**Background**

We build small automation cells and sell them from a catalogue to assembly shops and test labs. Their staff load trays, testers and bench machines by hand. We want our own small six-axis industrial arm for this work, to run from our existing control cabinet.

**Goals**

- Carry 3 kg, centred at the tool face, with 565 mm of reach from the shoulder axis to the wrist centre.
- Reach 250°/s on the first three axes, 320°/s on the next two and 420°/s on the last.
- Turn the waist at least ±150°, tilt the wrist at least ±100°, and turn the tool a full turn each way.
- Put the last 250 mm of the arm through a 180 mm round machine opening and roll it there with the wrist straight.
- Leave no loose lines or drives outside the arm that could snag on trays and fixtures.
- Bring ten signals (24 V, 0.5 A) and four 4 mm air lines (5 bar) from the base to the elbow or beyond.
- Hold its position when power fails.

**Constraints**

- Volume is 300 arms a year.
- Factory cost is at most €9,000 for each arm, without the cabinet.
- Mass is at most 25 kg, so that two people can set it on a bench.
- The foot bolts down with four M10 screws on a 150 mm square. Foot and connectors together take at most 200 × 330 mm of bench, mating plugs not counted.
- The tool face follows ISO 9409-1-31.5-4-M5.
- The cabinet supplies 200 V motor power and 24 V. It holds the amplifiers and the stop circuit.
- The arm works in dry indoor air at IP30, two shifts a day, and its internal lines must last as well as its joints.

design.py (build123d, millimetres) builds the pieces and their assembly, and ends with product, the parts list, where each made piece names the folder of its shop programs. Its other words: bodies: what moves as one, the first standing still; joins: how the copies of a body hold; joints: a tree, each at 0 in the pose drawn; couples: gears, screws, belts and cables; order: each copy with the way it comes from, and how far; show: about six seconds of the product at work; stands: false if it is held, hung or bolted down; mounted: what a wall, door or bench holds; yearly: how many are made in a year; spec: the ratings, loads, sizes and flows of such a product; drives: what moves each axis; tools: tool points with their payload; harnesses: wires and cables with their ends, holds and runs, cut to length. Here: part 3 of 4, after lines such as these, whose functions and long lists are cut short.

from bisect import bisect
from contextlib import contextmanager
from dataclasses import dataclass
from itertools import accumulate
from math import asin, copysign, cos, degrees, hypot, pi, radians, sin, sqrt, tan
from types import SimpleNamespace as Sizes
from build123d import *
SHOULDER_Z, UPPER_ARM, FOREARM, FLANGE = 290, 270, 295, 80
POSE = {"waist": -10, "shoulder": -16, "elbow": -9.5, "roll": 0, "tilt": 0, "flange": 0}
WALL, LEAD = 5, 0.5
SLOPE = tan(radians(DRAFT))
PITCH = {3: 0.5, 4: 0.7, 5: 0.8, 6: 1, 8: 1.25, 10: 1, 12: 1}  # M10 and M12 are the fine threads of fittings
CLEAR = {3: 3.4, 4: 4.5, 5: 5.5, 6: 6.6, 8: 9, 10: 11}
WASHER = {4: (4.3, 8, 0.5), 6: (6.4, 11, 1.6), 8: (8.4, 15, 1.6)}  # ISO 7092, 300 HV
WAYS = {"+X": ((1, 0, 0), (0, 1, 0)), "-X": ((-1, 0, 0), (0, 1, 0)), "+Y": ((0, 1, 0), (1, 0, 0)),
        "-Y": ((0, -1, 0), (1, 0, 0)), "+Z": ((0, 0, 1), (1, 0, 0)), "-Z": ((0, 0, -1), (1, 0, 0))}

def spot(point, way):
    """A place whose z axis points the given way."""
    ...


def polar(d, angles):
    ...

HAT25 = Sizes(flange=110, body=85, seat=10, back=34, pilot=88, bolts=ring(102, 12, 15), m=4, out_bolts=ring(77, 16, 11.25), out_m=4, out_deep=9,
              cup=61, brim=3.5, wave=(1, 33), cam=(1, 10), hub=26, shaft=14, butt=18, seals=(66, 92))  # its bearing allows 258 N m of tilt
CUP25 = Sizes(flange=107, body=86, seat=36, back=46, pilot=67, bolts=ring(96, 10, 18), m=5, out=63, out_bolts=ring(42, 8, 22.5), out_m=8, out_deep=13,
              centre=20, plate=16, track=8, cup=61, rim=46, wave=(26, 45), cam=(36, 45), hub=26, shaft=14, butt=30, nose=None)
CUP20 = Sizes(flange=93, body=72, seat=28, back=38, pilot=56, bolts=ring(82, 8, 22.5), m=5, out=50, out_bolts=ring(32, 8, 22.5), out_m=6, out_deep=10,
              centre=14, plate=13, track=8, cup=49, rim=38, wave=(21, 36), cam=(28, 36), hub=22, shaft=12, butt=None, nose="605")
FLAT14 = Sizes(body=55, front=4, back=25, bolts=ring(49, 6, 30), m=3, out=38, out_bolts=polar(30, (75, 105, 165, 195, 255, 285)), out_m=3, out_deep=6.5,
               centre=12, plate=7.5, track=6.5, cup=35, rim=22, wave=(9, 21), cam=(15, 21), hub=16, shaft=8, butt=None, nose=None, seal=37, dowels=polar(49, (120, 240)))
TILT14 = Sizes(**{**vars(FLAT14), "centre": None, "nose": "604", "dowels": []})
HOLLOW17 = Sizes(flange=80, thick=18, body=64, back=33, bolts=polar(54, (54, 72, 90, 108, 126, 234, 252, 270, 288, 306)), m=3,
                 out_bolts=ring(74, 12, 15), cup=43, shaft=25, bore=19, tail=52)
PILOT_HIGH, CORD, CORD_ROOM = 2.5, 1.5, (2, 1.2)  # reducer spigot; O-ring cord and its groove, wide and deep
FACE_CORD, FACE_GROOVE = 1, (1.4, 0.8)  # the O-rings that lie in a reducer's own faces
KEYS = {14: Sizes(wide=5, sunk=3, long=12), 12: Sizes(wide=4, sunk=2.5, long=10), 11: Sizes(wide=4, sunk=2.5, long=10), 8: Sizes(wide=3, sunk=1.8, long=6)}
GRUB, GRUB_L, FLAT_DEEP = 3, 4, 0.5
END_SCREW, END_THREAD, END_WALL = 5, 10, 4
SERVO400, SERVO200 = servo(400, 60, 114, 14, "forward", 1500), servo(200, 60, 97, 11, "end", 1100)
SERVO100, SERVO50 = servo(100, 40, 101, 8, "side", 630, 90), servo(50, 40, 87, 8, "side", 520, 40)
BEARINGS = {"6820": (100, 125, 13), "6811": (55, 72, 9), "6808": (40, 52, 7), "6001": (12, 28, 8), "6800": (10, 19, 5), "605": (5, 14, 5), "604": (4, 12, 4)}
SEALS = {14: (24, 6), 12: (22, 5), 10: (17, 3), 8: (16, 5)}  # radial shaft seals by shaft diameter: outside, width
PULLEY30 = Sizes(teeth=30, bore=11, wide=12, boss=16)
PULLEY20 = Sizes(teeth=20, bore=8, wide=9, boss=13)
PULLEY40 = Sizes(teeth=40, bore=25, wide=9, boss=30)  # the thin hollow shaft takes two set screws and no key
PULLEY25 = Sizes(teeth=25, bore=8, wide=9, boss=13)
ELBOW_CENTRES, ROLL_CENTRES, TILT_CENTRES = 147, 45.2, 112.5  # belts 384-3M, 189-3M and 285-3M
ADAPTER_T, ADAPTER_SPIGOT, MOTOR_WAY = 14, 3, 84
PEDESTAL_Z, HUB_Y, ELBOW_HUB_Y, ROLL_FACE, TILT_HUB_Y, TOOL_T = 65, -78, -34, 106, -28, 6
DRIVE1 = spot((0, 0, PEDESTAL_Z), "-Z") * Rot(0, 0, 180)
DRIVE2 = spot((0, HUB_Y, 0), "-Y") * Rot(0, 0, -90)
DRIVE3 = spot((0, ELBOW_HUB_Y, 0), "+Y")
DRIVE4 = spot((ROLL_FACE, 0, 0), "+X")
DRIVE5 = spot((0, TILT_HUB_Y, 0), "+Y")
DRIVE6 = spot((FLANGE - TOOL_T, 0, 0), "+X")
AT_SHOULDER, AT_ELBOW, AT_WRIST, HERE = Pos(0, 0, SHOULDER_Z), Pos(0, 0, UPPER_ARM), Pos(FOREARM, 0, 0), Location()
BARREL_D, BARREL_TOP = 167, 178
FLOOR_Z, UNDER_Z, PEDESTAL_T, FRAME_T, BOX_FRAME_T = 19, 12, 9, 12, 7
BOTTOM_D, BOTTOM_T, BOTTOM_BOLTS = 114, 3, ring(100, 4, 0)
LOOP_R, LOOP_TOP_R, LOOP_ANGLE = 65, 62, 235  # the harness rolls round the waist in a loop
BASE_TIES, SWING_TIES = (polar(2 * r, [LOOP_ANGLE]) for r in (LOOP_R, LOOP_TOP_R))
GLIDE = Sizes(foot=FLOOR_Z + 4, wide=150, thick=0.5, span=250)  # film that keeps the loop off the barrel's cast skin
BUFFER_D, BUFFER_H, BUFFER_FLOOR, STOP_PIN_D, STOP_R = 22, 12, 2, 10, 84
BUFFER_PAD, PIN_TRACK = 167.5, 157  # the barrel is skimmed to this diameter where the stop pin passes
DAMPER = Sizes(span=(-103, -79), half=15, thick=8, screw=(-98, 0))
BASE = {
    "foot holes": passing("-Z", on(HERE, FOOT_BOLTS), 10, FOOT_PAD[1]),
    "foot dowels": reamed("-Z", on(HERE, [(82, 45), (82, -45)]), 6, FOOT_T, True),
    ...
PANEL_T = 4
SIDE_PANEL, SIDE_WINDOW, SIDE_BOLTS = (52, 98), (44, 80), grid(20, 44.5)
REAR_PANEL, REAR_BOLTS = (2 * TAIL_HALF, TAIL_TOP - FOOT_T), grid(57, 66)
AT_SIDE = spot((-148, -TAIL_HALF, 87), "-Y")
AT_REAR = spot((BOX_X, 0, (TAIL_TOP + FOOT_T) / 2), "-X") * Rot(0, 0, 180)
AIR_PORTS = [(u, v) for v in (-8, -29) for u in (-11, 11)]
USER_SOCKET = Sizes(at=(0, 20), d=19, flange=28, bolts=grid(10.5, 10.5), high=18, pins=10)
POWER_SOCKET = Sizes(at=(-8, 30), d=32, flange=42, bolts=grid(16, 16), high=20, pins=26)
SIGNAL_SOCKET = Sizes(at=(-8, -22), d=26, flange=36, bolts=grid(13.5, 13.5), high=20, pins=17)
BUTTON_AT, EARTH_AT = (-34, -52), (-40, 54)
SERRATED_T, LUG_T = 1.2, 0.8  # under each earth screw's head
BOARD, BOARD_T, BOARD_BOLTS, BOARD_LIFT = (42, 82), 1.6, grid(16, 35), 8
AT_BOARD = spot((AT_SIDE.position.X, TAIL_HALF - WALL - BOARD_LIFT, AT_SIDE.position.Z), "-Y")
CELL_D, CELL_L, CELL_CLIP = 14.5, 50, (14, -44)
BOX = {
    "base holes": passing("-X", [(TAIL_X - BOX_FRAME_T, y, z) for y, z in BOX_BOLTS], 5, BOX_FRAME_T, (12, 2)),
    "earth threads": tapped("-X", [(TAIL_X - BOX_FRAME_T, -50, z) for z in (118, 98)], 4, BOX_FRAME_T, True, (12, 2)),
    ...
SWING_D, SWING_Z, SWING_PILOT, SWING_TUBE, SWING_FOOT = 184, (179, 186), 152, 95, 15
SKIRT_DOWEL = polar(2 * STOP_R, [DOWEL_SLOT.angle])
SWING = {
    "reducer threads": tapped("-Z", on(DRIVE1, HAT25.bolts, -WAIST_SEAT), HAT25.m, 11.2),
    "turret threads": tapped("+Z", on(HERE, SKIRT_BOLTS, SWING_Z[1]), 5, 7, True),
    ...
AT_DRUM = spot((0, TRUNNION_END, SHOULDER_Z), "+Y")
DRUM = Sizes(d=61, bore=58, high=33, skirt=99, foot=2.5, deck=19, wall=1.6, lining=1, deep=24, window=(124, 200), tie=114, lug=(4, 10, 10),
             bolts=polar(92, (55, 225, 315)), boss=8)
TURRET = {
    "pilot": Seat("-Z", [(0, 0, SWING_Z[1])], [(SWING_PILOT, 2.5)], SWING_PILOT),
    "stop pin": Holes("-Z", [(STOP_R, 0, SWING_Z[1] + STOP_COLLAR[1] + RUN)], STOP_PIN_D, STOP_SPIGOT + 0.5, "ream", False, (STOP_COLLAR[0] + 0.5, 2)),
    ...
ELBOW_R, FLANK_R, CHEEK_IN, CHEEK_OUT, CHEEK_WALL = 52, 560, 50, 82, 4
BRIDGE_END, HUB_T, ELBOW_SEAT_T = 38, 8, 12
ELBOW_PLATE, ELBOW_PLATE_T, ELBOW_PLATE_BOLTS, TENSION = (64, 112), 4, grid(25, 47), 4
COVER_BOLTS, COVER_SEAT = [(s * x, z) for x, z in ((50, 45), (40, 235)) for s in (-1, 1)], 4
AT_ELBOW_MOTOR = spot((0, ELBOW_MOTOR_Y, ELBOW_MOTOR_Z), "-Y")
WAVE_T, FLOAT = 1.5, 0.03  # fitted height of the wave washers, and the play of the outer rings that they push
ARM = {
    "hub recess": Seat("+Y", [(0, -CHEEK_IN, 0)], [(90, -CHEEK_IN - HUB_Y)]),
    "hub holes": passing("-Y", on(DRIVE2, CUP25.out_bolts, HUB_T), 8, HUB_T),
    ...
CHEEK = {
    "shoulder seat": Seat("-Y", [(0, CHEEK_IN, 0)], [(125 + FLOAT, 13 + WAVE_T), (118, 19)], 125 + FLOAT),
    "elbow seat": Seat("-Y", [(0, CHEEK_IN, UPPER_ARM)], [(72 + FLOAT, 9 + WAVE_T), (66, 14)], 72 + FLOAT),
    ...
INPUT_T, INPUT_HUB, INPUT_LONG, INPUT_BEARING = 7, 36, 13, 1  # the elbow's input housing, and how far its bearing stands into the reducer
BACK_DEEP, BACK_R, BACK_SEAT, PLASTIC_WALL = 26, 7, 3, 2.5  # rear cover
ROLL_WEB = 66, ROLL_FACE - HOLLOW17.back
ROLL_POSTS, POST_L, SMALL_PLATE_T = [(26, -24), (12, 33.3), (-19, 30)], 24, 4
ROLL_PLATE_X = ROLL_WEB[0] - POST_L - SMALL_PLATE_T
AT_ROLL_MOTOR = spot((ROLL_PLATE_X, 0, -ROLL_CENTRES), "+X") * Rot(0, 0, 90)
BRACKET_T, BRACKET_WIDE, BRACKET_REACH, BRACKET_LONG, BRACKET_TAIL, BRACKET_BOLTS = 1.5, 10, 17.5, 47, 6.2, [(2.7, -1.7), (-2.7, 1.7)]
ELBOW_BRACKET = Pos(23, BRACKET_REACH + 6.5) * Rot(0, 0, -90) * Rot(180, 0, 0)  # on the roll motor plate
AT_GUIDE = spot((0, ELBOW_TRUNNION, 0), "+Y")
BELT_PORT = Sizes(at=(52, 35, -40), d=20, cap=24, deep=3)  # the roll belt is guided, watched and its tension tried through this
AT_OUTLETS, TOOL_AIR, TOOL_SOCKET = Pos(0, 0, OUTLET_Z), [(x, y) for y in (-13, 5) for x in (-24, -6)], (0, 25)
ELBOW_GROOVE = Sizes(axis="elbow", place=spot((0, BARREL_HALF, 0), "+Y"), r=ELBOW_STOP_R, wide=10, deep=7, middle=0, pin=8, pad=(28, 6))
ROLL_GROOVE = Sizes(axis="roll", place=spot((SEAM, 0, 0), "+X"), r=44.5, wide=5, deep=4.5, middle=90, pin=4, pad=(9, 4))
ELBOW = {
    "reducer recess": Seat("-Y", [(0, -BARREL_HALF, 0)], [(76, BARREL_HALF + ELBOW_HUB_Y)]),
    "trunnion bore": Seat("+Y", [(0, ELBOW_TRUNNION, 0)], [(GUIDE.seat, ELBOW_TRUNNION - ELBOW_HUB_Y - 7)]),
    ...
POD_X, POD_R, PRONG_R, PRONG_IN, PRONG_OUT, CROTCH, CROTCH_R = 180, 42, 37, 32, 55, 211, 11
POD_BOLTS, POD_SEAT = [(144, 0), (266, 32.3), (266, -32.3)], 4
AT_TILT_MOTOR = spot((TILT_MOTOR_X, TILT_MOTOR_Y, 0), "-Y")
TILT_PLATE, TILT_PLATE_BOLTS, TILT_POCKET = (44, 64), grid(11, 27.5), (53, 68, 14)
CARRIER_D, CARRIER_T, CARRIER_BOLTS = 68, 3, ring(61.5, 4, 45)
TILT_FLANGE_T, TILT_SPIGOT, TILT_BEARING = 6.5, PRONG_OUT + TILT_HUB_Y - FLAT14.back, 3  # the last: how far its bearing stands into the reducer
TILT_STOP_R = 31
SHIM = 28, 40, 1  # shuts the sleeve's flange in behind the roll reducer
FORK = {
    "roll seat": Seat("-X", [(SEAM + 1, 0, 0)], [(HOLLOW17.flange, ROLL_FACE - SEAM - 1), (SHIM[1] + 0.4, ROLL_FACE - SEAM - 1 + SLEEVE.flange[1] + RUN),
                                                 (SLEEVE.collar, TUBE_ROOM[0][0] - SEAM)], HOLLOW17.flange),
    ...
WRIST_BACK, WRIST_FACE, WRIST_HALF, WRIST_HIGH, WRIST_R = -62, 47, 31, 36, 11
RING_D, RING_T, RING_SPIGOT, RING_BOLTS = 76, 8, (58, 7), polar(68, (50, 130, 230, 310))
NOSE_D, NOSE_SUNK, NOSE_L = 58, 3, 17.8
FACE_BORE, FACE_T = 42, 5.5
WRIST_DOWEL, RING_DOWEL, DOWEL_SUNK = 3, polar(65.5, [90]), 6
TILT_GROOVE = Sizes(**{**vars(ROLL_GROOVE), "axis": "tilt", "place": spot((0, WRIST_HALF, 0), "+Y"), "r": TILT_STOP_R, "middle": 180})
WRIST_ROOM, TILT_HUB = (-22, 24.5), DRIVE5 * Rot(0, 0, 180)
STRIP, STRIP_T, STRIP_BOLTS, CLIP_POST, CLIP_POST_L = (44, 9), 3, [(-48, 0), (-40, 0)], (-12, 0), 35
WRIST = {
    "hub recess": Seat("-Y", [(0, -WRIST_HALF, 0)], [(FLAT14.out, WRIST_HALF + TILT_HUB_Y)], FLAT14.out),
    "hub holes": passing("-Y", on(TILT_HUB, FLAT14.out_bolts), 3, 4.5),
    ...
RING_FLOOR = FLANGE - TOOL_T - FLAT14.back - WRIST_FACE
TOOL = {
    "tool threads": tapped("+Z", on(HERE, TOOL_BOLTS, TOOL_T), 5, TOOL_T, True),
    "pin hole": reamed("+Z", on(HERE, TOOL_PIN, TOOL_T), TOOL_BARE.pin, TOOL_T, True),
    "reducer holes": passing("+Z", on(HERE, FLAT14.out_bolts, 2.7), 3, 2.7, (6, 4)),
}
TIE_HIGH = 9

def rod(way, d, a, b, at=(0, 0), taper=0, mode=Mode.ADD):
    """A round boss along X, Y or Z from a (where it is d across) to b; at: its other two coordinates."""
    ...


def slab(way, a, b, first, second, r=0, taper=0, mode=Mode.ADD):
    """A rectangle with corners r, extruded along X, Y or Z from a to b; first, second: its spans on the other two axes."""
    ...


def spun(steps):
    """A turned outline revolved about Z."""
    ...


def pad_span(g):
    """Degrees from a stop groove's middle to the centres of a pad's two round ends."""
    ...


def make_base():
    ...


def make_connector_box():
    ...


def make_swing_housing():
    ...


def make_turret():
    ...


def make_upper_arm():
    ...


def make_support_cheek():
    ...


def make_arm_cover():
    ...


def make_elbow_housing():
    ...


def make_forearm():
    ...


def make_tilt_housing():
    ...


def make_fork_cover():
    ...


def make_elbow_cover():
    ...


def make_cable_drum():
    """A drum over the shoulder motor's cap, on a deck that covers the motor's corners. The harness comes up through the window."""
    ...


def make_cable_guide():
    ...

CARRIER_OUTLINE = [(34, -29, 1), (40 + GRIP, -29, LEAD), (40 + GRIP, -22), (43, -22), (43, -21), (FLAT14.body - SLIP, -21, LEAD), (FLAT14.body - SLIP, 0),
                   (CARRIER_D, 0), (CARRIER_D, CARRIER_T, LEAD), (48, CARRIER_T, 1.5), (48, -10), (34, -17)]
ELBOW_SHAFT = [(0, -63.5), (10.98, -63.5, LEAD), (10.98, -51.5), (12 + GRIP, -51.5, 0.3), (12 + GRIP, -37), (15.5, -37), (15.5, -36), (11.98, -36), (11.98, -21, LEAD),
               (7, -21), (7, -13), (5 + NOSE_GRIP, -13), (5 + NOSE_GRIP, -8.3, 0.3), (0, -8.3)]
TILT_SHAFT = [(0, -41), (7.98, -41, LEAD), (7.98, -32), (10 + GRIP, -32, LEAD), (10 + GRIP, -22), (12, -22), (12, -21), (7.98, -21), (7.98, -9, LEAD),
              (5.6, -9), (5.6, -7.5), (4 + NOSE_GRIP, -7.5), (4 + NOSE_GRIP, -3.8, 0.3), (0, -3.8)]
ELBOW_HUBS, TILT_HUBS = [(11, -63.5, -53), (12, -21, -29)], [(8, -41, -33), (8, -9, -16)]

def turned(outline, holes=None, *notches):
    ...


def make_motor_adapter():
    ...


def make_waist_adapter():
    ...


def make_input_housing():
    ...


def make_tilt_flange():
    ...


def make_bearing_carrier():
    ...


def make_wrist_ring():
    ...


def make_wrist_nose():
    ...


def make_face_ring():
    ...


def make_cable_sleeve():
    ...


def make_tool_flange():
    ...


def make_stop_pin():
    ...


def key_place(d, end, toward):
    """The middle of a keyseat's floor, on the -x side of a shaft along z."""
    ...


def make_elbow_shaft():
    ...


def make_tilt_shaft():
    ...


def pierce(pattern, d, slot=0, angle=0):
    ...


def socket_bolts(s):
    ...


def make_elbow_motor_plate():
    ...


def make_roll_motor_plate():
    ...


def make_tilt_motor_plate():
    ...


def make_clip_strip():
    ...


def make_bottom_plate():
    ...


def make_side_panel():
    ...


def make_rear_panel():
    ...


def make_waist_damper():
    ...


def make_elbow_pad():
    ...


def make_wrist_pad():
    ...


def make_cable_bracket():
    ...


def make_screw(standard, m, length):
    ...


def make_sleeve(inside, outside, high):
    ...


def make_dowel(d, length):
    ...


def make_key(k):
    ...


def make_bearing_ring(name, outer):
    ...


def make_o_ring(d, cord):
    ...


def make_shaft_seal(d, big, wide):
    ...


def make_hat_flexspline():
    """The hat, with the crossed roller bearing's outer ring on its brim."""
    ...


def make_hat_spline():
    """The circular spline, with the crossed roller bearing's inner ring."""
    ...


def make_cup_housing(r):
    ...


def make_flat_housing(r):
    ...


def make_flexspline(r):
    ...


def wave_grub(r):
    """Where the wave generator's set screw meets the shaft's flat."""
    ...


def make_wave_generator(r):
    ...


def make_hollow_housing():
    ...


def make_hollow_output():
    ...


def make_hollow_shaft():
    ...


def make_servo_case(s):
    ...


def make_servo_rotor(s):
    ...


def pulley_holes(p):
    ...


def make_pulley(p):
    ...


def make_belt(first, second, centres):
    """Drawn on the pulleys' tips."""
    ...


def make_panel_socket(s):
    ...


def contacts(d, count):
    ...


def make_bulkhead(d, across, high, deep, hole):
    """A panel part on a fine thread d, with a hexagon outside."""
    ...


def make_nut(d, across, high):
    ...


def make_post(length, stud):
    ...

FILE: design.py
def make_glide_film():
    top = GLIDE.foot + GLIDE.wide
    low, high = (BARREL_D / 2 - WALL - (z - FLOOR_Z - 3) * SLOPE for z in (GLIDE.foot, top))
    with BuildPart() as film:
        with BuildSketch(Plane.XZ.rotated((0, 0, -GLIDE.span / 2))):
            Polygon((low, GLIDE.foot), (high, top), (high - GLIDE.thick, top), (low - GLIDE.thick, GLIDE.foot), align=None)
        revolve(axis=Axis.Z, revolution_arc=GLIDE.span)
    return film.part


def make_tie_mount():
    with BuildPart() as mount:
        slab("Z", 0, TIE_HIGH, (-7.5, 7.5), (-5, 5), 1.5)
        add(spun([(0, 0), (CLEAR[4], 0), (CLEAR[4], 1.5), (7.6, 1.5), (7.6, TIE_HIGH), (0, TIE_HIGH)]), mode=Mode.SUBTRACT)
        slab("Y", -5, 5, (-2.5, 2.5), (TIE_HIGH - 3.2, TIE_HIGH - 1.2), mode=Mode.SUBTRACT)
    return mount.part


CELL_LOOP, LEAD_LOOP = Sizes(d=CELL_D, m=4, half=6, at=(13, 8.3)), Sizes(d=5, m=3, half=3.5, at=(7, 3.6))
CLIP_TAB = 2


def make_p_clip(c):
    with BuildPart() as clip:
        rod("Y", c.d + 2, -c.half, c.half, c.at)
        slab("Z", 0, CLIP_TAB, (-c.m - 1, c.at[0]), (-c.half, c.half))
        rod("Y", c.d, -c.half, c.half, c.at, mode=Mode.SUBTRACT)
        rod("Z", CLEAR[c.m], 0, CLIP_TAB, mode=Mode.SUBTRACT)
    return clip.part


def make_encoder_board():
    with BuildPart() as board:
        with BuildSketch():
            Rectangle(*BOARD)
            pierce(BOARD_BOLTS, 3.2)
        extrude(amount=BOARD_T)
    return board.part


# ---------------------------------------------------------------- list of pieces
ORANGE, BLACK, CAST, BAR = "#f28c0f paint", "#16130f paint", "magnesium AZ91", "aluminium 6061-T6"  # the foundry delivers its castings heat treated to T6
PIECES, MAKERS = {}, {}


def made(name, maker, material, finish):
    PIECES[name], MAKERS[name] = {"folder": name.lower().replace(" ", "_"), "material": material, "finish": finish}, maker


def bought(name, sold_as, maker, *sizes, **more):
    PIECES[name], MAKERS[name] = {"bought": sold_as, **more}, lambda: maker(*sizes)
    return name


def thread(male, d, pitch, a, b):
    return {"male": male, "d": d, "pitch": pitch, "from": list(a), "to": list(b)}


def tapped_in(pattern, m, a, b):
    return [thread(False, m, PITCH[m], (u, v, a), (u, v, b)) for u, v in pattern]


made("Base", make_base, CAST, BLACK)
made("Connector box", make_connector_box, CAST, BLACK)
made("Swing housing", make_swing_housing, CAST, ORANGE)
made("Turret", make_turret, CAST, ORANGE)
made("Upper arm", make_upper_arm, CAST, ORANGE)
made("Support cheek", make_support_cheek, CAST, ORANGE)
made("Arm cover", make_arm_cover, CAST, ORANGE)
made("Elbow housing", make_elbow_housing, CAST, ORANGE)
made("Forearm", make_forearm, CAST, ORANGE)
made("Tilt housing", make_tilt_housing, "aluminium A356", ORANGE)  # its weight round the tilt axis helps to balance the wrist
made("Fork cover", make_fork_cover, "PC-ABS", ORANGE)
made("Elbow cover", make_elbow_cover, "PC-ABS", ORANGE)
made("Cable drum", make_cable_drum, "PA12", "white plastic")
made("Cable guide", make_cable_guide, "PA12", "white plastic")
made("Motor adapter", make_motor_adapter, BAR, "aluminium")
made("Waist adapter", make_waist_adapter, BAR, "aluminium")
made("Input housing", make_input_housing, BAR, "aluminium")
made("Tilt flange", make_tilt_flange, BAR, "aluminium")
made("Bearing carrier", make_bearing_carrier, BAR, "aluminium")
made("Wrist ring", make_wrist_ring, BAR, ORANGE)
made("Wrist nose", make_wrist_nose, BAR, "black anodised")
made("Face ring", make_face_ring, BAR, "aluminium")
made("Cable sleeve", make_cable_sleeve, "acetal (POM)", "white plastic")
made("Tool flange", make_tool_flange, "steel C45", "nickel")
made("Stop pin", make_stop_pin, "alloy steel 42CrMo4", ORANGE)  # from quenched and tempered bar
made("Elbow shaft", make_elbow_shaft, "steel C45", "steel")
made("Tilt shaft", make_tilt_shaft, "steel C45", "steel")
made("Elbow motor plate", make_elbow_motor_plate, "mild steel S235", "zinc steel")
made("Roll motor plate", make_roll_motor_plate, "mild steel S235", "zinc steel")
made("Tilt motor plate", make_tilt_motor_plate, "mild steel S235", "zinc steel")
made("Clip strip", make_clip_strip, "mild steel S235", "zinc steel")
made("Bottom plate", make_bottom_plate, "mild steel S235", "zinc steel")
made("Side panel", make_side_panel, "aluminium 5052-H32", BLACK)
made("Rear panel", make_rear_panel, "aluminium 5052-H32", BLACK)
made("Cable bracket", make_cable_bracket, "steel DC01", "zinc steel")
made("Waist damper", make_waist_damper, "rubber NBR", "black rubber")  # dampers and pads: 90 Shore A
made("Elbow pad", make_elbow_pad, "rubber NBR", "black rubber")
made("Wrist pad", make_wrist_pad, "rubber NBR", "black rubber")
made("Encoder board", make_encoder_board, "FR4", "green plastic")

STEEL = {"material": "steel", "finish": "steel"}

for size, r, sold_as, grams in (("25", CUP25, "strain wave reducer CSG-25-100-2UH, with crossed roller bearing, hub bored to order", (900, 470, 130)),
                                ("20", CUP20, "strain wave reducer CSG-20-100-2UH, with crossed roller bearing", (620, 280, 80)),
                                ("14-80", TILT14, "flat strain wave reducer size 14, 80:1, CSD-2UH type, with crossed roller bearing, output drilled to order", (230, 90, 30)),
                                ("14-50", FLAT14, "flat strain wave reducer size 14, 50:1, CSD-2UH type, with crossed roller bearing, housing and output drilled to order", (230, 90, 30))):
    bought(f"Reducer {size} housing", sold_as, make_flat_housing if r in (FLAT14, TILT14) else make_cup_housing, r, grams=grams[0], **STEEL)
    bought(f"Reducer {size} flexspline", sold_as, make_flexspline, r, grams=grams[1], threads=tapped_in(r.out_bolts, r.out_m, 0, -r.out_deep), **STEEL)
    bought(f"Reducer {size} wave generator", sold_as, make_wave_generator, r, grams=grams[2],
           threads=[] if r.butt else [thread(False, GRUB, PITCH[GRUB], (r.hub / 2, 0, wave_grub(r).Z), wave_grub(r))], **STEEL)
HAT_UNIT = "hat-type strain wave reducer SHG-25-100-2SO, with crossed roller bearing, hub bored to order"
bought("Waist reducer flexspline", HAT_UNIT, make_hat_flexspline, grams=680, **STEEL)
bought("Waist reducer circular spline", HAT_UNIT, make_hat_spline, grams=480, threads=tapped_in(HAT25.out_bolts, HAT25.out_m, 0, -HAT25.out_deep), **STEEL)
bought("Waist reducer wave generator", HAT_UNIT, make_wave_generator, HAT25, grams=200, **STEEL)
HOLLOW_UNIT = "hollow-shaft strain wave reducer SHF-17-50-2UH, with crossed roller bearing"
bought("Reducer 17 housing", HOLLOW_UNIT, make_hollow_housing, grams=430, threads=tapped_in(HOLLOW17.bolts, 3, -HOLLOW17.back, 7 - HOLLOW17.back), **STEEL)
bought("Reducer 17 flexspline", HOLLOW_UNIT, make_hollow_output, grams=420, **STEEL)
bought("Reducer 17 wave generator", HOLLOW_UNIT, make_hollow_shaft, grams=150, **STEEL)
for s in (SERVO400, SERVO200, SERVO100, SERVO50):
    sold_as = f"AC servo motor 200 V {s.watts} W, {s.frame} mm frame, keyed shaft, with 24 V brake and 23-bit absolute encoder"
    bought(f"Servo {s.watts} W", sold_as, make_servo_case, s, grams=round(0.78 * s.grams), material="aluminium", finish="dark grey paint")
    bought(f"Servo {s.watts} W rotor", sold_as, make_servo_rotor, s, grams=round(0.22 * s.grams),
           threads=tapped_in([(0, 0)], END_SCREW, s.reach, s.reach - END_THREAD) if s is SERVO400 else [], **STEEL)
PRESSED_BEARINGS = "6001", "6800", "605", "604"  # pressed on the input shafts, so they have the larger clearance, C3
for name, grams in (("6820", 310), ("6811", 83), ("6808", 33), ("6001", 21), ("6800", 5), ("605", 3.5), ("604", 2)):
    sold_as = "sealed ball bearing {}, {} x {} x {}".format(name + " C3" if name in PRESSED_BEARINGS else name, *BEARINGS[name])
    bought(f"Bearing {name} inner ring", sold_as, make_bearing_ring, name, False, grams=0.4 * grams, **STEEL)
    bought(f"Bearing {name} outer ring", sold_as, make_bearing_ring, name, True, grams=0.6 * grams, **STEEL)
for name, p in (("Elbow pulley", PULLEY30), ("Roll pulley", PULLEY40), ("Roll motor pulley", PULLEY25), ("Tilt pulley", PULLEY20)):
    bought(name, f"timing pulley HTD {p.teeth}-3M-{p.wide - 3}, hobbed, hard anodised, one flange, finish bored {p.bore} H7", make_pulley, p, material=BAR, finish="grey anodised",
           threads=[thread(False, GRUB, PITCH[GRUB], h.at[0], Vector(h.at[0]) - Vector(WAYS[h.way][0]) * h.depth) for h in pulley_holes(p).values()])
RUBBER, PLATED = {"material": "rubber NBR", "finish": "black rubber"}, {"material": "brass", "finish": "nickel"}
# the wave washers are drawn as plain rings of their fitted height
bought("Wave washer 125", "bearing preload wave washer 125 x 118, free height 3", make_sleeve, 118, 124.5, WAVE_T, grams=6, material="spring steel", finish="steel")
bought("Wave washer 72", "bearing preload wave washer 72 x 66, free height 2.5", make_sleeve, 66, 71.5, WAVE_T, grams=2, material="spring steel", finish="steel")
for d, (big, wide) in SEALS.items():
    bought(f"Shaft seal {d}", f"radial shaft seal {d} x {big} x {wide} NBR", make_shaft_seal, d, big, wide, grams=round(big * wide / 50, 1), **RUBBER)
for k in KEYS.values():
    bought(f"Key {k.wide}x{k.long}", f"parallel key DIN 6885 A {k.wide} x {k.wide} x {k.long}", make_key, k, material="steel C45", finish="steel")
for m, sizes in WASHER.items():
    bought(f"Washer M{m}", f"hardened washer ISO 7092 {m}, 300 HV", make_sleeve, *sizes, material="steel", finish="blackened steel")
for d, cord in ((CUP25.pilot, CORD), (CUP20.pilot, CORD), *[(d, FACE_CORD) for d in (FLAT14.seal, *HAT25.seals)]):
    bought(f"O-ring {d}", f"ORING {d}x{cord}", make_o_ring, d, cord, **RUBBER)
bought("Stop buffer", "stop buffer 22 x 12, polyurethane 95 Shore A bonded to a steel cup, for M6", turned,
       [(CLEAR[6], 0), (BUFFER_D, 0), (BUFFER_D, BUFFER_H, 0.8), (10.5, BUFFER_H), (10.5, BUFFER_FLOOR), (CLEAR[6], BUFFER_FLOOR)],
       grams=5, material="steel", finish="#e8851a plastic")  # cup and tyre are one solid
bought("Tie mount", "screw-fixed cable tie saddle, M4", make_tie_mount, grams=1, material="PA6", finish="white plastic")
bought("Glide film", "self-adhesive nylon wear strip 150 x 0.5", make_glide_film, material="PA6", finish="white plastic", flexible=True)
bought("Belt plug", "push-in blanking plug for a 20 mm hole", turned,
       [(0, 0), (BELT_PORT.d - 4, 0), (BELT_PORT.d - 4, -BELT_PORT.deep), (BELT_PORT.d + 0.5, -BELT_PORT.deep, 1), (BELT_PORT.d + 0.5, 0), (BELT_PORT.cap, 0), (BELT_PORT.cap, 2, LEAD), (0, 2)],
       grams=2, **RUBBER)
bought("Power socket", "flange socket size 32, 26 pins, 500 V 5 A", make_panel_socket, POWER_SOCKET, grams=70, **PLATED)
bought("Signal socket", "flange socket size 26, 17 pins, screened", make_panel_socket, SIGNAL_SOCKET, grams=50, **PLATED)
bought("User socket", "flange socket size 19, 10 pins", make_panel_socket, USER_SOCKET, grams=25, **PLATED)
FITTING_DEEP = 13
for name, sold_as, d, high, hole, grams in (("Air fitting", "push-in bulkhead union for 4 mm hose, M10x1", 10, 17, (4, 17 + FITTING_DEEP), 12),
                                            ("Air port", "bulkhead connector M10x1, push-in for 4 mm hose inside, M5 port outside", 10, 6, (4, 6 + FITTING_DEEP), 9),
                                            ("Tool socket", "M12 panel socket, 12 pins, with leads", 12, 14, (8, 10), 14),
                                            ("Brake release button", "recessed push button 12 mm, momentary, 24 V 3 A", 12, 7, (8, 2), 10)):
    bought(name, sold_as, make_bulkhead, d, d + 3, high, FITTING_DEEP, hole, grams=grams, threads=[thread(True, d, 1, (0, 0, 0), (0, 0, -FITTING_DEEP))], **PLATED)
# thin nuts of fine pitch are sold as ISO 8675, with the outside of ISO 4035
bought("Nut M10", "ISO4035 M10x1", make_nut, 10, 16, 5)
bought("Nut M12", "ISO4035 M12x1", make_nut, 12, 18, 6)
for length, stud in ((POST_L, 6), (BOARD_LIFT, 4), (CLIP_POST_L, STRIP_T)):
    bought(f"Post {length}", f"hexagon spacer M3 x {length} + {stud}, male-female", make_post, length, stud, grams=length / 5,
           threads=[thread(True, 3, 0.5, (0, 0, 0), (0, 0, -stud)), thread(False, 3, 0.5, (0, 0, length), (0, 0, length - 6.5))], **STEEL)
bought("Backup cell", "lithium cell ER14505 3.6 V 2.4 Ah, primary, with leads", turned, [(0, -CELL_L / 2), (CELL_D, -CELL_L / 2, LEAD), (CELL_D, CELL_L / 2, LEAD), (0, CELL_L / 2)],
       grams=19, material="steel", finish="#6a3d9a plastic")
bought("Cell clip", "nylon P-clip 14.5", make_p_clip, CELL_LOOP, grams=1.5, material="PA6", finish="white plastic")
bought("Cable clip", "nylon P-clip 5", make_p_clip, LEAD_LOOP, grams=0.3, material="PA6", finish="white plastic")
bought("Shim ring", "shim ring DIN 988 28 x 40 x 1", make_sleeve, *SHIM, **STEEL)
bought("Serrated washer", "serrated lock washer DIN 6798 A 4.3", make_sleeve, 4.3, 8, SERRATED_T, **STEEL)  # drawn without its teeth

ON_TURRET = Rot(0, 0, POSE["waist"])
ON_ARM = ON_TURRET * AT_SHOULDER * Rot(0, POSE["shoulder"], 0)
ON_ELBOW = ON_ARM * AT_ELBOW * Rot(0, POSE["elbow"], 0)
ON_FORK = ON_ELBOW * Rot(POSE["roll"], 0, 0)
ON_WRIST = ON_FORK * AT_WRIST * Rot(0, POSE["tilt"], 0)
AXIS1, AXIS2, AXIS3 = ON_TURRET * DRIVE1, ON_TURRET * AT_SHOULDER * DRIVE2, ON_ARM * AT_ELBOW * DRIVE3
AXIS4, AXIS5, AXIS6 = ON_ELBOW * DRIVE4, ON_FORK * AT_WRIST * DRIVE5, ON_WRIST * DRIVE6
OVER = Rot(180, 0, 0)

# ---------------------------------------------------------------- every copy, in the order of assembly
PLACES, BODIES, JOINS, ORDER, OPEN_GROUPS = {name: [] for name in PIECES}, {"base": []}, [], [], []


def up(place, z):
    return place * Pos(0, 0, z)


def point(place, *p):
    return [round(v, 3) for v in (place * Pos(*p)).position]


def way(place, *v):
    return [round(c, 6) for c in ((place * Pos(*(v or (0, 0, 1)))).position - place.position).normalized()]


def copy(name, body, place):
    PLACES[name].append(place)
    BODIES.setdefault(body, []).append(f"{name}-{len(PLACES[name])}")
    return BODIES[body][-1]


def step(copies, place=None, travel=40, **more):
    """These copies come in along the z axis of place; a negative travel from below."""
    move = {"from": way(place, 0, 0, travel), "travel": abs(travel)} if place else {}
    (OPEN_GROUPS[-1] if OPEN_GROUPS else ORDER).append({"put": copies, **move, **more})
    return copies


def put(name, body, place, travel=40, along=None, pressed_in=None):
    new = copy(name, body, place)
    step([new], (along or place) if travel else None, travel)
    if pressed_in:
        JOINS.append([new, pressed_in, "press"])
    return new


@contextmanager
def group(name, place, travel):
    """What is built aside and then goes in as one."""
    OPEN_GROUPS.append([])
    yield
    steps = OPEN_GROUPS.pop()
    (OPEN_GROUPS[-1] if OPEN_GROUPS else ORDER).append({"group": name, "steps": steps})
    step(["@" + name], place, travel)


def screws(m, length, body, place, pattern, z=0, standard="ISO4762", travel=None):
    # all but the earth screws and those of the moulded covers are set with removable thread locker, which is not listed
    kind = {"ISO4762": "Screw", "ISO10642": "Countersunk screw", "ISO4026": "Set screw"}[standard]
    name = bought(f"{kind} M{m}x{length}", f"{standard} M{m}x{length}", make_screw, standard, m, length, finish="blackened steel")
    PLACES.setdefault(name, [])
    return step([copy(name, body, place * Pos(u, v, z)) for u, v in pattern], place, travel or length + 2)


def screws_in(holes, length, body, link, grip):
    """Screws into a casting's tapped holes, through pieces that are grip thick."""
    first = spot(holes.at[0], holes.way)
    pattern = [tuple((first.inverse() * Pos(*p)).position)[:2] for p in holes.at]
    return screws(holes.d, length, body, link * first, pattern, grip)


def washed_screws(m, length, body, place, pattern, z):
    """Screws on hard washers, which spread their preload over the casting."""
    step([copy(f"Washer M{m}", body, place * Pos(u, v, z)) for u, v in pattern], place, length)
    screws(m, length, body, place, pattern, z + WASHER[m][2])


def set_screw(body, place, tip):
    screws(GRUB, GRUB_L, body, place * spot(tip, "+X"), [(0, 0)], GRUB_L, "ISO4026", 14)


def key(body, spindle, place, hub):
    k = KEYS[hub[0]]
    put(f"Key {k.wide}x{k.long}", body, place * key_place(*hub), 8, pressed_in=spindle)


def dowel(d, length, body, place, into, travel=30):
    name = bought(f"Dowel {d}x{length}", f"hardened dowel pin ISO 8734 {d} m6 x {length}", make_dowel, d, length,
                  material="bearing steel 100Cr6", finish="steel")
    PLACES.setdefault(name, [])
    return put(name, body, place, travel, pressed_in=into)


def bearing(name, inner, outer, place, travel):
    # rings listed as pressed have a light fit and retaining compound; balls and seals are not drawn
    return step([copy(f"Bearing {name} inner ring", inner, place), copy(f"Bearing {name} outer ring", outer, place)], place, travel)


def trunnion_bearing(name, body, journal):
    JOINS.append([bearing(name, body, "upper arm", TRUNNIONS[name], 60)[0], journal, "press"])


def tie_mount(body, place, length=8):
    mount = put("Tie mount", body, place, 12)
    return Sizes(copy=mount, place=place, screw=screws(4, length, body, place, [(0, 0)], 1.5)[0])


def stop_pads(name, g, casting, body, link):
    middle = sum(pad_span(g)) / 2
    pads = [copy(name, body, link * g.place * Rot(0, 0, g.middle + side * middle) * Pos(g.r, 0, -g.deep)) for side in (-1, 1)]
    JOINS.extend([pad, casting, "glue"] for pad in step(pads, link * g.place, 25))


def motor(s, axis, body, place, turn=0):
    spindle = place * Rot(0, 0, turn)
    case, rotor = step([copy(f"Servo {s.watts} W", body, place), copy(f"Servo {s.watts} W rotor", axis + " rotor", spindle)], place, -40)
    screws(4, {400: 12, 200: 10, 100: 10, 50: 12}[s.watts], body, place * OVER, [(u, -v) for u, v in s.bolts], s.ear)
    key(axis + " rotor", rotor, spindle, (s.shaft, s.reach, 0))
    DRIVES[axis].__dict__.update(servo=s, case=case, rotor=rotor, motor_at=place, spindle=spindle, carrier=body)


def wave_generator(unit, r, axis, body, place):
    DRIVES[axis].wave = put(unit + " wave generator", body, place)
    screws(END_SCREW, 12, body, place, [(0, 0)], END_WALL - r.butt, travel=30) if r.butt else set_screw(body, place, wave_grub(r))


def reducer(size, axis, body, place, output, output_place):
    _, DRIVES[axis].output = step([copy(f"Reducer {size} housing", body, place), copy(f"Reducer {size} flexspline", output, output_place)], place, 50)


def pulley(name, p, body, place, travel):
    new = put(name, body, place, travel)
    for k in range(len(pulley_holes(p))):
        set_screw(body, place * Rot(0, 0, 90 * k), (p.bore / 2 - FLAT_DEEP, 0, p.wide / 2))
    return new


def belt(axis, sold_as, first, second, centres, body, place, travel):
    """It goes on over the driven pulley's open side; the motor's pulley then enters it open side first, so that it crosses no rim."""
    name = bought(axis.capitalize() + " belt", sold_as, make_belt, first, second, centres, grams=round(centres / 20), material="rubber CR", finish="black rubber")
    PLACES[name] = []
    DRIVES[axis].belt = put(name, body, place, travel)


def main_motor(axis, adapter, r, place):
    """Waist and shoulder: a 400 W motor on its sealed adapter."""
    flange = up(place, -r.back - ADAPTER_T)
    seat = put(adapter, "turret", flange, 0)
    put("Shaft seal 14", "turret", up(flange, 5), pressed_in=seat)
    motor(SERVO400, axis, "turret", flange)


def input_shaft(axis, unit, r, outline, hubs, name, housing, body, output, place):
    """The shaft runs in a bearing on each side of the wave generator, and leaves the grease through a seal."""
    turning, (d, _, wide) = axis + " input", BEARINGS[name]
    with group(axis + " shaft", place, 40):
        spindle = put(axis.capitalize() + " shaft", turning, place, 0)
        inner, outer = bearing(name, turning, body, up(place, outline[4][1] - wide), -30)
    put(f"Shaft seal {d}", body, up(place, outline[3][1] + 0.5), -25, pressed_in=housing)
    for hub in hubs:
        key(turning, spindle, place, hub)
    wave_generator(unit, r, axis, turning, place)
    nose, _ = bearing(r.nose, turning, output, up(place, -r.plate), 15)
    JOINS.extend([[outer, housing, "press"], [inner, spindle, "press"], [nose, spindle, "press"]])


def bulkheads(name, nut, body, place, pattern, thick):
    parts = step([copy(name, body, place * Pos(u, v)) for u, v in pattern], place, 20)
    step([copy(nut, body, place * Pos(u, v, -thick) * OVER) for u, v in pattern], place, -15)
    return parts


def panel_socket(name, s, place):
    put(name, "base", place * Pos(*s.at, PANEL_T), 20)
    screws(3, 6, "base", place, socket_bolts(s), PANEL_T + 2.5)


def earth_screw(place, length):
    put("Serrated washer", "base", place, 10)
    return Sizes(copy=screws(4, length, "base", place, [(0, 0)], SERRATED_T + LUG_T)[0], place=up(place, SERRATED_T))


DRIVES = {axis: Sizes() for axis in POSE}
TRUNNIONS = {name: ON_ARM * spot((0, CHEEK_IN, z), "+Y") for name, z in (("6820", 0), ("6811", UPPER_ARM))}

# base and waist
put("Base", "base", HERE, 0)
JOINS.append([put("Glide film", "base", HERE, 170), "Base-1", "glue"])
LOOP_TIE = tie_mount("base", Pos(*BASE_TIES[0], FLOOR_Z) * Rot(0, 0, LOOP_ANGLE + 90))
put("Waist damper", "base", Pos(0, 0, BUFFER_PAD), 20)
washed_screws(4, 16, "base", HERE, [DAMPER.screw], BUFFER_PAD + DAMPER.thick)
with group("waist", HERE, 150):
    put("Swing housing", "turret", ON_TURRET, 0)
    SWING_TIE = tie_mount("turret", ON_TURRET * Pos(*SWING_TIES[0], SWING_Z[0]) * Rot(0, 0, LOOP_ANGLE + 90) * OVER)
    put("Stop pin", "turret", ON_TURRET * Pos(STOP_R, 0, SWING_Z[1]), 20)
    dowel(4, 16, "turret", ON_TURRET * Pos(*SKIRT_DOWEL[0], SWING_Z[0] - 2.5), "Swing housing-1")
    with group("waist motor", AXIS1, 150):
        main_motor("waist", "Waist adapter", HAT25, AXIS1)
    put(f"O-ring {HAT25.seals[1]}", "turret", up(AXIS1, FACE_GROOVE[1] / 2 - HAT25.back))
    _, DRIVES["waist"].output = step([copy("Waist reducer flexspline", "turret", AXIS1), copy("Waist reducer circular spline", "base", AXIS1)], AXIS1, 50)
    screws(HAT25.m, 45, "turret", AXIS1, HAT25.bolts, -HAT25.seat)
    wave_generator("Waist reducer", HAT25, "waist", "waist rotor", AXIS1)
    WAIST_BUILT = put(f"O-ring {HAT25.seals[0]}", "base", up(AXIS1, -FACE_GROOVE[1] / 2))
washed_screws(HAT25.out_m, 16, "base", AXIS1, HAT25.out_bolts, PEDESTAL_T)
AT_BOTTOM = Pos(0, 0, BOTTOM_T + 0.5) * OVER
put("Bottom plate", "base", AT_BOTTOM)
screws(4, 10, "base", AT_BOTTOM, BOTTOM_BOLTS, BOTTOM_T, "ISO10642")

# turret and shoulder
put("Turret", "turret", ON_TURRET, 80)
screws_in(SWING["turret threads"], 16, "turret", ON_TURRET, TURRET["skirt holes"].depth)
trunnion_bearing("6820", "turret", "Turret-1")
with group("shoulder motor", AXIS2, 180):
    main_motor("shoulder", "Motor adapter", CUP25, AXIS2)
    wave_generator("Reducer 25", CUP25, "shoulder", "shoulder rotor", AXIS2)
put(f"O-ring {CUP25.pilot}", "turret", up(AXIS2, -CUP25.back - CORD_ROOM[1] / 2))
reducer("25", "shoulder", "turret", AXIS2, "upper arm", ON_ARM * DRIVE2)
screws(CUP25.m, 30, "turret", AXIS2, CUP25.bolts, -CUP25.seat)
put("Upper arm", "upper arm", ON_ARM, 140, AXIS2)
washed_screws(CUP25.out_m, 20, "upper arm", ON_ARM * DRIVE2, CUP25.out_bolts, HUB_T)

# elbow drive
with group("elbow input", AXIS3, -70):
    housing = put("Input housing", "upper arm", up(AXIS3, -CUP20.back), 0)
    input_shaft("elbow", "Reducer 20", CUP20, ELBOW_SHAFT, ELBOW_HUBS, "6001", housing, "upper arm", "elbow housing", AXIS3)
    DRIVES["elbow"].driven = pulley("Elbow pulley", PULLEY30, "elbow input", up(AXIS3, ELBOW_SHAFT[2][1]) * OVER, 20)
    put(f"O-ring {CUP20.pilot}", "upper arm", up(AXIS3, -CUP20.back - CORD_ROOM[1] / 2))
    reducer("20", "elbow", "upper arm", AXIS3, "elbow housing", ON_ELBOW * DRIVE3)
screws_in(ARM["reducer threads"], 25, "upper arm", ON_ARM, CUP20.back - CUP20.seat + INPUT_T)
place = ON_ARM * AT_ELBOW_MOTOR
with group("elbow motor", place, 130):
    put("Elbow motor plate", "upper arm", place, 0)
    motor(SERVO200, "elbow", "upper arm", place, 90)
belt("elbow", "timing belt HTD 384-3M-9", PULLEY30, PULLEY30, ELBOW_CENTRES, "upper arm", up(place, SERVO200.reach - PULLEY30.wide / 2) * Rot(0, 0, 90), 20)
DRIVES["elbow"].driver = pulley("Elbow pulley", PULLEY30, "elbow rotor", up(DRIVES["elbow"].spindle, SERVO200.reach) * OVER, -20)
screws(4, 12, "upper arm", place, ELBOW_PLATE_BOLTS, ELBOW_PLATE_T)

# elbow housing and support cheek
put("Elbow housing", "elbow housing", ON_ELBOW, 110, AXIS3)
washed_screws(CUP20.out_m, 16, "elbow housing", ON_ELBOW * DRIVE3, CUP20.out_bolts, ELBOW["hub holes"].depth)
stop_pads("Elbow pad", ELBOW_GROOVE, "Elbow housing-1", "elbow housing", ON_ELBOW)
stop_pads("Wrist pad", ROLL_GROOVE, "Elbow housing-1", "elbow housing", ON_ELBOW)
trunnion_bearing("6811", "elbow housing", "Elbow housing-1")
with group("support cheek", AXIS3, 70):
    cheek = put("Support cheek", "upper arm", ON_ARM, 0)
    for name, place in TRUNNIONS.items():
        put(f"Wave washer {BEARINGS[name][1]}", "upper arm", up(place, BEARINGS[name][2]), -30)
    step([copy("Stop buffer", "upper arm", ON_ARM * spot(p, "-Y")) for p in CHEEK["buffer threads"].at], AXIS3, -12)
    screws_in(CHEEK["buffer threads"], 12, "upper arm", ON_ARM, BUFFER_FLOOR)
    dowel(ELBOW_GROOVE.pin, 24, "upper arm", up(ON_ARM * spot(CHEEK["stop pin"].at[0], "-Y"), -CHEEK["stop pin"].depth), cheek)
screws_in(ARM["bridge threads"], 16, "upper arm", ON_ARM, WALL)
ON_DRUM, ON_GUIDE = ON_TURRET * AT_DRUM, ON_ELBOW * AT_GUIDE
put("Cable drum", "turret", ON_DRUM, 65)
DRUM_ON = screws_in(TURRET["drum threads"], 20, "turret", ON_TURRET, DRUM.deck - 5)[0]
put("Cable guide", "elbow housing", ON_GUIDE, 50)
screws(3, 12, "elbow housing", ON_ELBOW * spot(ELBOW["guide thread"].at[0], "-X"), [(0, 0)], travel=26)
ARM_TIE = tie_mount("upper arm", ON_ARM * spot(CHEEK["tie thread"].at[0], "+Y") * Rot(0, 0, 90))

# forearm and roll drive
with group("forearm", AXIS4, 60):
    fork = put("Forearm", "forearm", ON_FORK, 0)
    put("Cable sleeve", "forearm", ON_FORK * DRIVE4, -40, pressed_in=fork)
    put("Shim ring", "forearm", ON_FORK * DRIVE4, -70)
    dowel(ROLL_GROOVE.pin, 16, "forearm", up(ON_FORK * spot(FORK["stop pin"].at[0], "-X"), -FORK["stop pin"].depth), fork)
    _, DRIVES["roll"].output, DRIVES["roll"].wave = step([copy("Reducer 17 housing", "elbow housing", AXIS4), copy("Reducer 17 flexspline", "forearm", ON_FORK * DRIVE4),
                                                              copy("Reducer 17 wave generator", "roll input", AXIS4)], AXIS4, -70)
    screws_in(FORK["roll threads"], 25, "forearm", ON_FORK, HOLLOW17.thick)
    DRIVES["roll"].driven = pulley("Roll pulley", PULLEY40, "roll input", up(AXIS4, PULLEY40.wide - HOLLOW17.tail) * OVER, 20)
screws(3, 12, "elbow housing", AXIS4 * OVER, HOLLOW17.bolts, ROLL_FACE - ROLL_WEB[0])
step([copy(f"Post {POST_L}", "elbow housing", ON_ELBOW * spot((ROLL_WEB[0], y, z), "-X")) for y, z in ROLL_POSTS], AXIS4, -120)
place, AT_ROLL_PLATE = ON_ELBOW * AT_ROLL_MOTOR, ON_ELBOW * spot((ROLL_PLATE_X, 0, 0), "+X")
belt("roll", "timing belt HTD 189-3M-6", PULLEY25, PULLEY40, ROLL_CENTRES, "elbow housing", up(place, SERVO100.reach - PULLEY25.wide / 2), -130)
with group("roll motor", place, -130):
    put("Roll motor plate", "elbow housing", AT_ROLL_PLATE, 0)
    motor(SERVO100, "roll", "elbow housing", place)
    DRIVES["roll"].driver = pulley("Roll motor pulley", PULLEY25, "roll rotor", up(place, SERVO100.reach - PULLEY25.wide), 20)
screws(3, 8, "elbow housing", AT_ROLL_PLATE * OVER, [(u, -v) for u, v in ROLL_POSTS], travel=95)
ELBOW_AIR = step([copy("Air port", "elbow housing", ON_ELBOW * AT_OUTLETS * Pos(*at)) for at in TOOL_AIR], ON_ELBOW, 20)
put("Tool socket", "elbow housing", ON_ELBOW * AT_OUTLETS * Pos(*TOOL_SOCKET), 20)
AT_ELBOW_BRACKET = AT_ROLL_PLATE * ELBOW_BRACKET
put("Cable bracket", "elbow housing", AT_ELBOW_BRACKET, 90)
ELBOW_BRACKET_ON = screws(3, 5, "elbow housing", AT_ELBOW_BRACKET, BRACKET_BOLTS, BRACKET_T, travel=95)[0]

# tilt drive
AT_STRIP = ON_WRIST * spot((0, WRIST_ROOM[1], 0), "+Y")
with group("tilt housing", AXIS6, 120):
    put("Tilt housing", "wrist", ON_WRIST, 0)
    stop_pads("Wrist pad", TILT_GROOVE, "Tilt housing-1", "wrist", ON_WRIST)
    put("Clip strip", "wrist", up(AT_STRIP, -STRIP_T), 105, AXIS6)
    screws(3, 10, "wrist", AT_STRIP, STRIP_BOLTS, WRIST["strip holes"].depth, "ISO10642")
with group("tilt input", AXIS5, -50):
    housing = put("Tilt flange", "forearm", up(AXIS5, -FLAT14.back), 0)
    input_shaft("tilt", "Reducer 14-80", TILT14, TILT_SHAFT, TILT_HUBS, "6800", housing, "forearm", "wrist", AXIS5)
    DRIVES["tilt"].driven = pulley("Tilt pulley", PULLEY20, "tilt input", up(AXIS5, TILT_SHAFT[2][1]) * OVER, 20)
    put(f"O-ring {FLAT14.seal}", "forearm", up(AXIS5, FACE_GROOVE[1] / 2 - FLAT14.back))
    reducer("14-80", "tilt", "forearm", AXIS5, "wrist", ON_WRIST * TILT_HUB)
    screws(3, 25, "forearm", AXIS5, FLAT14.bolts, -FLAT14.front - 1)
screws_in(FORK["flange threads"], 12, "forearm", ON_FORK, TILT_FLANGE_T - TILT_SPIGOT)
screws(3, 10, "wrist", ON_WRIST * TILT_HUB, FLAT14.out_bolts, WRIST["hub holes"].depth)
place = up(AXIS5, PRONG_OUT - TILT_HUB_Y)
dowel(TILT_GROOVE.pin, 28, "forearm", place * Pos(-TILT_STOP_R, 0, -28.1), fork)
with group("bearing carrier", place, 50):
    carrier = put("Bearing carrier", "forearm", place, 0)
    JOINS.append([bearing("6808", "forearm", "wrist", up(place, CARRIER_OUTLINE[0][1]), -20)[0], carrier, "press"])
CARRIER_ON = screws(3, 10, "forearm", place, CARRIER_BOLTS, CARRIER_T)[0]
place = ON_FORK * AT_TILT_MOTOR
with group("tilt motor", place, 110):
    put("Tilt motor plate", "forearm", place, 0)
    motor(SERVO100, "tilt", "forearm", place)
belt("tilt", "timing belt HTD 285-3M-6", PULLEY20, PULLEY20, TILT_CENTRES, "forearm", up(place, SERVO100.reach - PULLEY20.wide / 2), 20)
DRIVES["tilt"].driver = pulley("Tilt pulley", PULLEY20, "tilt rotor", up(place, SERVO100.reach) * OVER, -20)
screws(3, 10, "forearm", place, TILT_PLATE_BOLTS, SMALL_PLATE_T)
PRONG_TIE = tie_mount("forearm", ON_FORK * spot(FORK["tie thread"].at[0], "+Y"), 6)

# flange drive
AT_RING = ON_WRIST * spot((WRIST_FACE, 0, 0), "+X")

dowel(WRIST_DOWEL, 10, "wrist", AT_RING * Pos(*RING_DOWEL[0], -DOWEL_SUNK), "Tilt housing-1")
with group("flange drive", AXIS6, 110):
    wrist_ring = put("Wrist ring", "wrist", AT_RING, 0)
    for at in FLAT14.dowels:
        dowel(WRIST_DOWEL, 36, "wrist", AT_RING * Pos(*at, RING_FLOOR - DOWEL_SUNK), wrist_ring)
    put("Shaft seal 8", "wrist", up(AT_RING, RING_FLOOR - 5), pressed_in=wrist_ring)
    motor(SERVO50, "flange", "wrist", up(AT_RING, -RING_SPIGOT[1]))
    wave_generator("Reducer 14-50", FLAT14, "flange", "flange rotor", AXIS6)
    put(f"O-ring {FLAT14.seal}", "wrist", up(AXIS6, FACE_GROOVE[1] / 2 - FLAT14.back))
    reducer("14-50", "flange", "wrist", AXIS6, "tool flange", AXIS6)
    put("Wrist nose", "wrist", up(AT_RING, RING_T - NOSE_SUNK), pressed_in=wrist_ring)
    put("Face ring", "wrist", up(AXIS6, -FLAT14.front))
    screws(3, 35, "wrist", AXIS6, FLAT14.bolts, FACE_T - FLAT14.front)
screws(3, 16, "wrist", AT_RING, RING_BOLTS, RING_T)
put("Tool flange", "tool flange", AXIS6)
screws(3, 8, "tool flange", AXIS6, FLAT14.out_bolts, TOOL["reducer holes"].depth)
put(f"Post {CLIP_POST_L}", "wrist", AT_STRIP * Pos(*CLIP_POST))

# connector box
put("Connector box", "base", HERE, 40, AT_REAR)
screws_in(BASE["box threads"], 16, "base", HERE, BOX_FRAME_T)
FRAME_EARTH, SCREEN_EARTH = (earth_screw(spot(at, "-X"), 8) for at in BOX["earth threads"].at)
step([copy(f"Post {BOARD_LIFT}", "base", AT_BOARD * Pos(u, v, -BOARD_LIFT)) for u, v in BOARD_BOLTS], AT_BOARD, 10)
step([copy("Encoder board", "base", AT_BOARD)], path=[[0, -25, 0], [-80, 0, 0]])
screws(3, 6, "base", AT_BOARD, BOARD_BOLTS, BOARD_T)
with group("side panel", AT_SIDE, 30):
    put("Side panel", "base", AT_SIDE, 0)
    panel_socket("User socket", USER_SOCKET, AT_SIDE)
    BASE_AIR = bulkheads("Air fitting", "Nut M10", "base", up(AT_SIDE, PANEL_T), AIR_PORTS, PANEL_T)
screws(3, 8, "base", AT_SIDE, SIDE_BOLTS, PANEL_T)
AT_CLIP = AT_REAR * Pos(*CELL_CLIP) * Rot(0, 0, -90) * OVER
AT_CELL = AT_CLIP * spot((CELL_LOOP.at[0], 0, CELL_LOOP.at[1]), "+Y")
with group("rear panel", AT_REAR, 40):
    put("Rear panel", "base", AT_REAR, 0)
    panel_socket("Power socket", POWER_SOCKET, AT_REAR)
    panel_socket("Signal socket", SIGNAL_SOCKET, AT_REAR)
    bulkheads("Brake release button", "Nut M12", "base", up(AT_REAR, PANEL_T), [BUTTON_AT], PANEL_T)
    PANEL_EARTH = earth_screw(AT_REAR * Pos(*EARTH_AT) * OVER, 6)
    clip = put("Cell clip", "base", AT_CLIP)
    JOINS.append([put("Backup cell", "base", AT_CELL, -36), clip, "clamp"])
    screws(4, 6, "base", AT_CLIP, [(0, 0)], CLIP_TAB)
screws(4, 10, "base", AT_REAR, REAR_BOLTS, PANEL_T)

# the wrist's cable clip, then the covers
AT_POST_TOP = AT_STRIP * Pos(*CLIP_POST, CLIP_POST_L) * Rot(0, 0, 180)
AT_LEAD_CLIP = up(AT_POST_TOP, CLIP_TAB) * OVER  # its loop hangs in the bearing carrier, under the outer turn of the harness
put("Cable clip", "wrist", AT_LEAD_CLIP, 12, AT_POST_TOP)
screws(3, 6, "wrist", AT_POST_TOP, [(0, 0)], CLIP_TAB)
put("Belt plug", "elbow housing", ON_ELBOW * spot(BELT_PORT.at, "+Y"), 20, pressed_in="Elbow housing-1")
put("Elbow cover", "elbow housing", ON_ELBOW, -40, AXIS4)
screws_in(ELBOW["cover threads"], 10, "elbow housing", ON_ELBOW, BACK_SEAT)
for turn, holes in ((HERE, FORK["far cover threads"]), (OVER, FORK["near cover threads"])):
    put("Fork cover", "forearm", ON_FORK * turn * Pos(0, PRONG_OUT, 0), 30, ON_FORK * spot((0, 0, 0), holes.way))
    screws_in(holes, 10, "forearm", ON_FORK, POD_SEAT)
for turn, holes in ((HERE, CHEEK["cover threads"]), (Rot(0, 0, 180), ARM["cover threads"])):
    put("Arm cover", "upper arm", ON_ARM * turn * Pos(0, CHEEK_OUT, 0), 30, ON_ARM * spot((0, 0, 0), holes.way))
    screws_in(holes, 12, "upper arm", ON_ARM, COVER_SEAT)

# ---------------------------------------------------------------- wiring
# Rails, all fed and fused in the controller's cabinet, whose two-channel stop circuit cuts the amplifiers and opens the brakes' relay contact:
#   motors: six amplifiers, 200 V three-phase, 2.1 A (400 W), 1.4 A (200 W) and 1.1 A rated; power tail, then a twisted triple each in the arm and wrist harnesses. Each motor's AWG20 earth wire bonds its link.
#   brakes: switched 24 V, 1.9 A in all; signal tail, encoder board, arm and wrist harnesses. The release button feeds them from the standing 24 V, with the arm in a sling.
#   encoders: 5 V, 0.5 A, from the standing 24 V by the board's fused converter, and 3.6 V from the cell, which keeps their turn counts, in one screened triple each; one screened RS-485 pair each.
#     The board takes both screens to the frame.
#   tool: ten signals, 24 V 0.5 A, in two screened cables that have an earth screw of their own in the box, and four air lines, 5 bar; side panel to the crown of the elbow housing
# Each panel socket is soldered to its tail on the bench. The arm harness is tied and plugged to the waist drive before that goes into the base,
# and is led on and tied as each link is joined. The wrist harness is threaded from the elbow, one motor plug after the other,
# and is coiled in the forearm before the tilt motor goes in. The runs that move lie loose in their braid, and are greased.
MOTOR_LEADS = (("U", "red"), ("V", "white"), ("W", "blue"), ("PE", "green-yellow"), ("BRAKE", "yellow"), ("GND", "brown"))
CODE = "white brown green yellow grey pink blue red black violet".split()
USER_SCREENS = 11, 12
FLEX = "PTFE flex 600 V"
PAIR, TRIPLE, FIVE = (("2x0.09 screened twisted pair robot cable", 2), ("3x0.09 screened twisted robot cable", 2.1), ("5x0.09 screened twisted robot cable", 2.5))


def encoder_nets(n):
    return ["+5V", "GND", "VBAT", "SCREEN", f"A{n}", f"B{n}", "SCREEN"]


def saddle(tie, bundle):
    return {"tie": tie.copy, "at": point(tie.place, 0, 0, TIE_HIGH + bundle / 2), "along": way(tie.place, 1, 0, 0)}


def breakout(link, at, along):
    return {"at": point(link, *at), "along": way(link, *along)}


def cups(name, place, pattern):
    """Solder cups on the back of a panel part."""
    return {"on": name, "by": "solder", "at": point(place), "out": way(place, 0, 0, -1), "pins": {str(k): point(place, u, v, 0) for k, (u, v) in enumerate(pattern, 1)}}


def socket_cups(name, s, panel):
    return cups(name + "-1", panel * Pos(*s.at, PANEL_T - 10), contacts(s.d, s.pins))


def hose_end(name, place):
    return {"on": name, "by": "fitting", "at": point(place, 0, 0, -FITTING_DEEP), "out": way(place, 0, 0, -1)}


def earth_ring(e):
    return {"on": e.copy, "by": "ring M4", "at": point(e.place), "out": way(e.place, 1, 0, 0), "row": way(e.place)}


def round_axis(place, *rows):
    """Points (radius, degrees, height) about the z axis of a place."""
    return [point(place, *polar(2 * r, [angle])[0], z) for r, angle, z in rows]


def tied_round(name, place, r, angle, z):
    """A tie that leads the harness round the z axis of a place."""
    return {"tie": name, "at": round_axis(place, (r, angle, z))[0], "along": way(place * Rot(0, 0, angle), 0, 1, 0)}


def in_cheek(*points):
    return [point(ON_ARM, *p) for p in points]


def round_waist(angle, z):
    return point(HERE, *polar(2 * LOOP_R, [angle])[0], z)


def sleeved(*via):
    """A run that a joint moves."""
    return {"via": list(via), "cover": "braid"}


def plug_pair(name, harness, by, body, link, at, out, row):
    """An inline pair: the arm harness's half, whose wires leave toward `out`, and the other harness's."""
    both = {"by": by, "body": body, "at": point(link, *at), "row": way(link, *row)}
    return {**both, "out": way(link, *out), "mates": f"{harness}.{name}"}, {**both, "out": way(link, *-Vector(out)), "mates": f"Arm.{name}"}


def motor_ends(n, **more):
    d = list(DRIVES.values())[n - 1]
    return {name: {"on": d.case, "by": plug, "at": point(d.motor_at, *mouth), "out": way(d.motor_at, *d.servo.out), "row": way(d.motor_at, 0, 1, 0), **more}
            for name, plug, mouth in zip((f"motor {n}", f"encoder {n}"), ("Micro-Fit 2x3", "JST GH 7"), d.servo.mouths)}


def pin_row(end, place, count):
    """The pins that the axis in the given place has on a plug."""
    return [f"{end}.{place * count + pin}" for pin in range(1, count + 1)]


def cable(kind, d, wires):
    """Wires (net, from, to, colour, amps) between two ends, as the cores of one cable."""
    return {"kind": kind, "d": d, "from": wires[0][1].split(".")[0], "to": wires[0][2].split(".")[0],
            "cores": [[net, a.split(".")[1], b.split(".")[1], *(("screen", 0) if net == "SCREEN" else (colour, amps))] for net, a, b, colour, amps in wires]}


def motor_wires(n, starts, ends):
    gauge, amps = {400: ("AWG22", 2.1), 200: ("AWG24", 1.4)}.get(list(DRIVES.values())[n - 1].servo.watts, ("AWG24", 1.1))
    leads = [(f"{net}{n}", gauge, amps) if net in "UVW" else (net, "AWG20", 0) if net == "PE" else (net, "AWG26", 0.32) for net, _ in MOTOR_LEADS]
    return [[net, a, b, f"{size} {FLEX} {colour}", load] for (net, size, load), (_, colour), a, b in zip(leads, MOTOR_LEADS, starts, ends)]


def as_cores(wires):
    return [(net, a, b, size.split()[-1], amps) for net, a, b, size, amps in wires]


def wire_axis(harness, n, power_from, power_to, data_from, data_to):
    power = motor_wires(n, power_from, power_to)
    mm2, d = (0.34, 2.5) if "AWG22" in power[0][3] else (0.21, 2.2)
    data = [(*line, 0.08) for line in zip(encoder_nets(n), data_from, data_to, ("red", "black", "orange", "screen", "blue", "violet", "screen"))]
    harness["wires"] += power[3:]
    harness["cables"] += [cable(f"3x{mm2} twisted PTFE robot cable 600 V", d, as_cores(power[:3])), cable(*TRIPLE, data[:4]), cable(*PAIR, data[4:])]


def user_wires(a, b):
    return [*[[f"USER{k}", f"{a}.{k}", f"{b}.{k}", f"AWG26 {FLEX} {colour}", 0.5] for k, colour in enumerate(CODE, 1)],
            *[["SCREEN", f"{a}.{k}", f"{b}.{k}", f"AWG26 {FLEX} orange", 0] for k in USER_SCREENS]]


def user_cables(a, b):
    cores = as_cores(user_wires(a, b))
    return [cable(*FIVE, cores[first::2]) for first in (0, 1)]
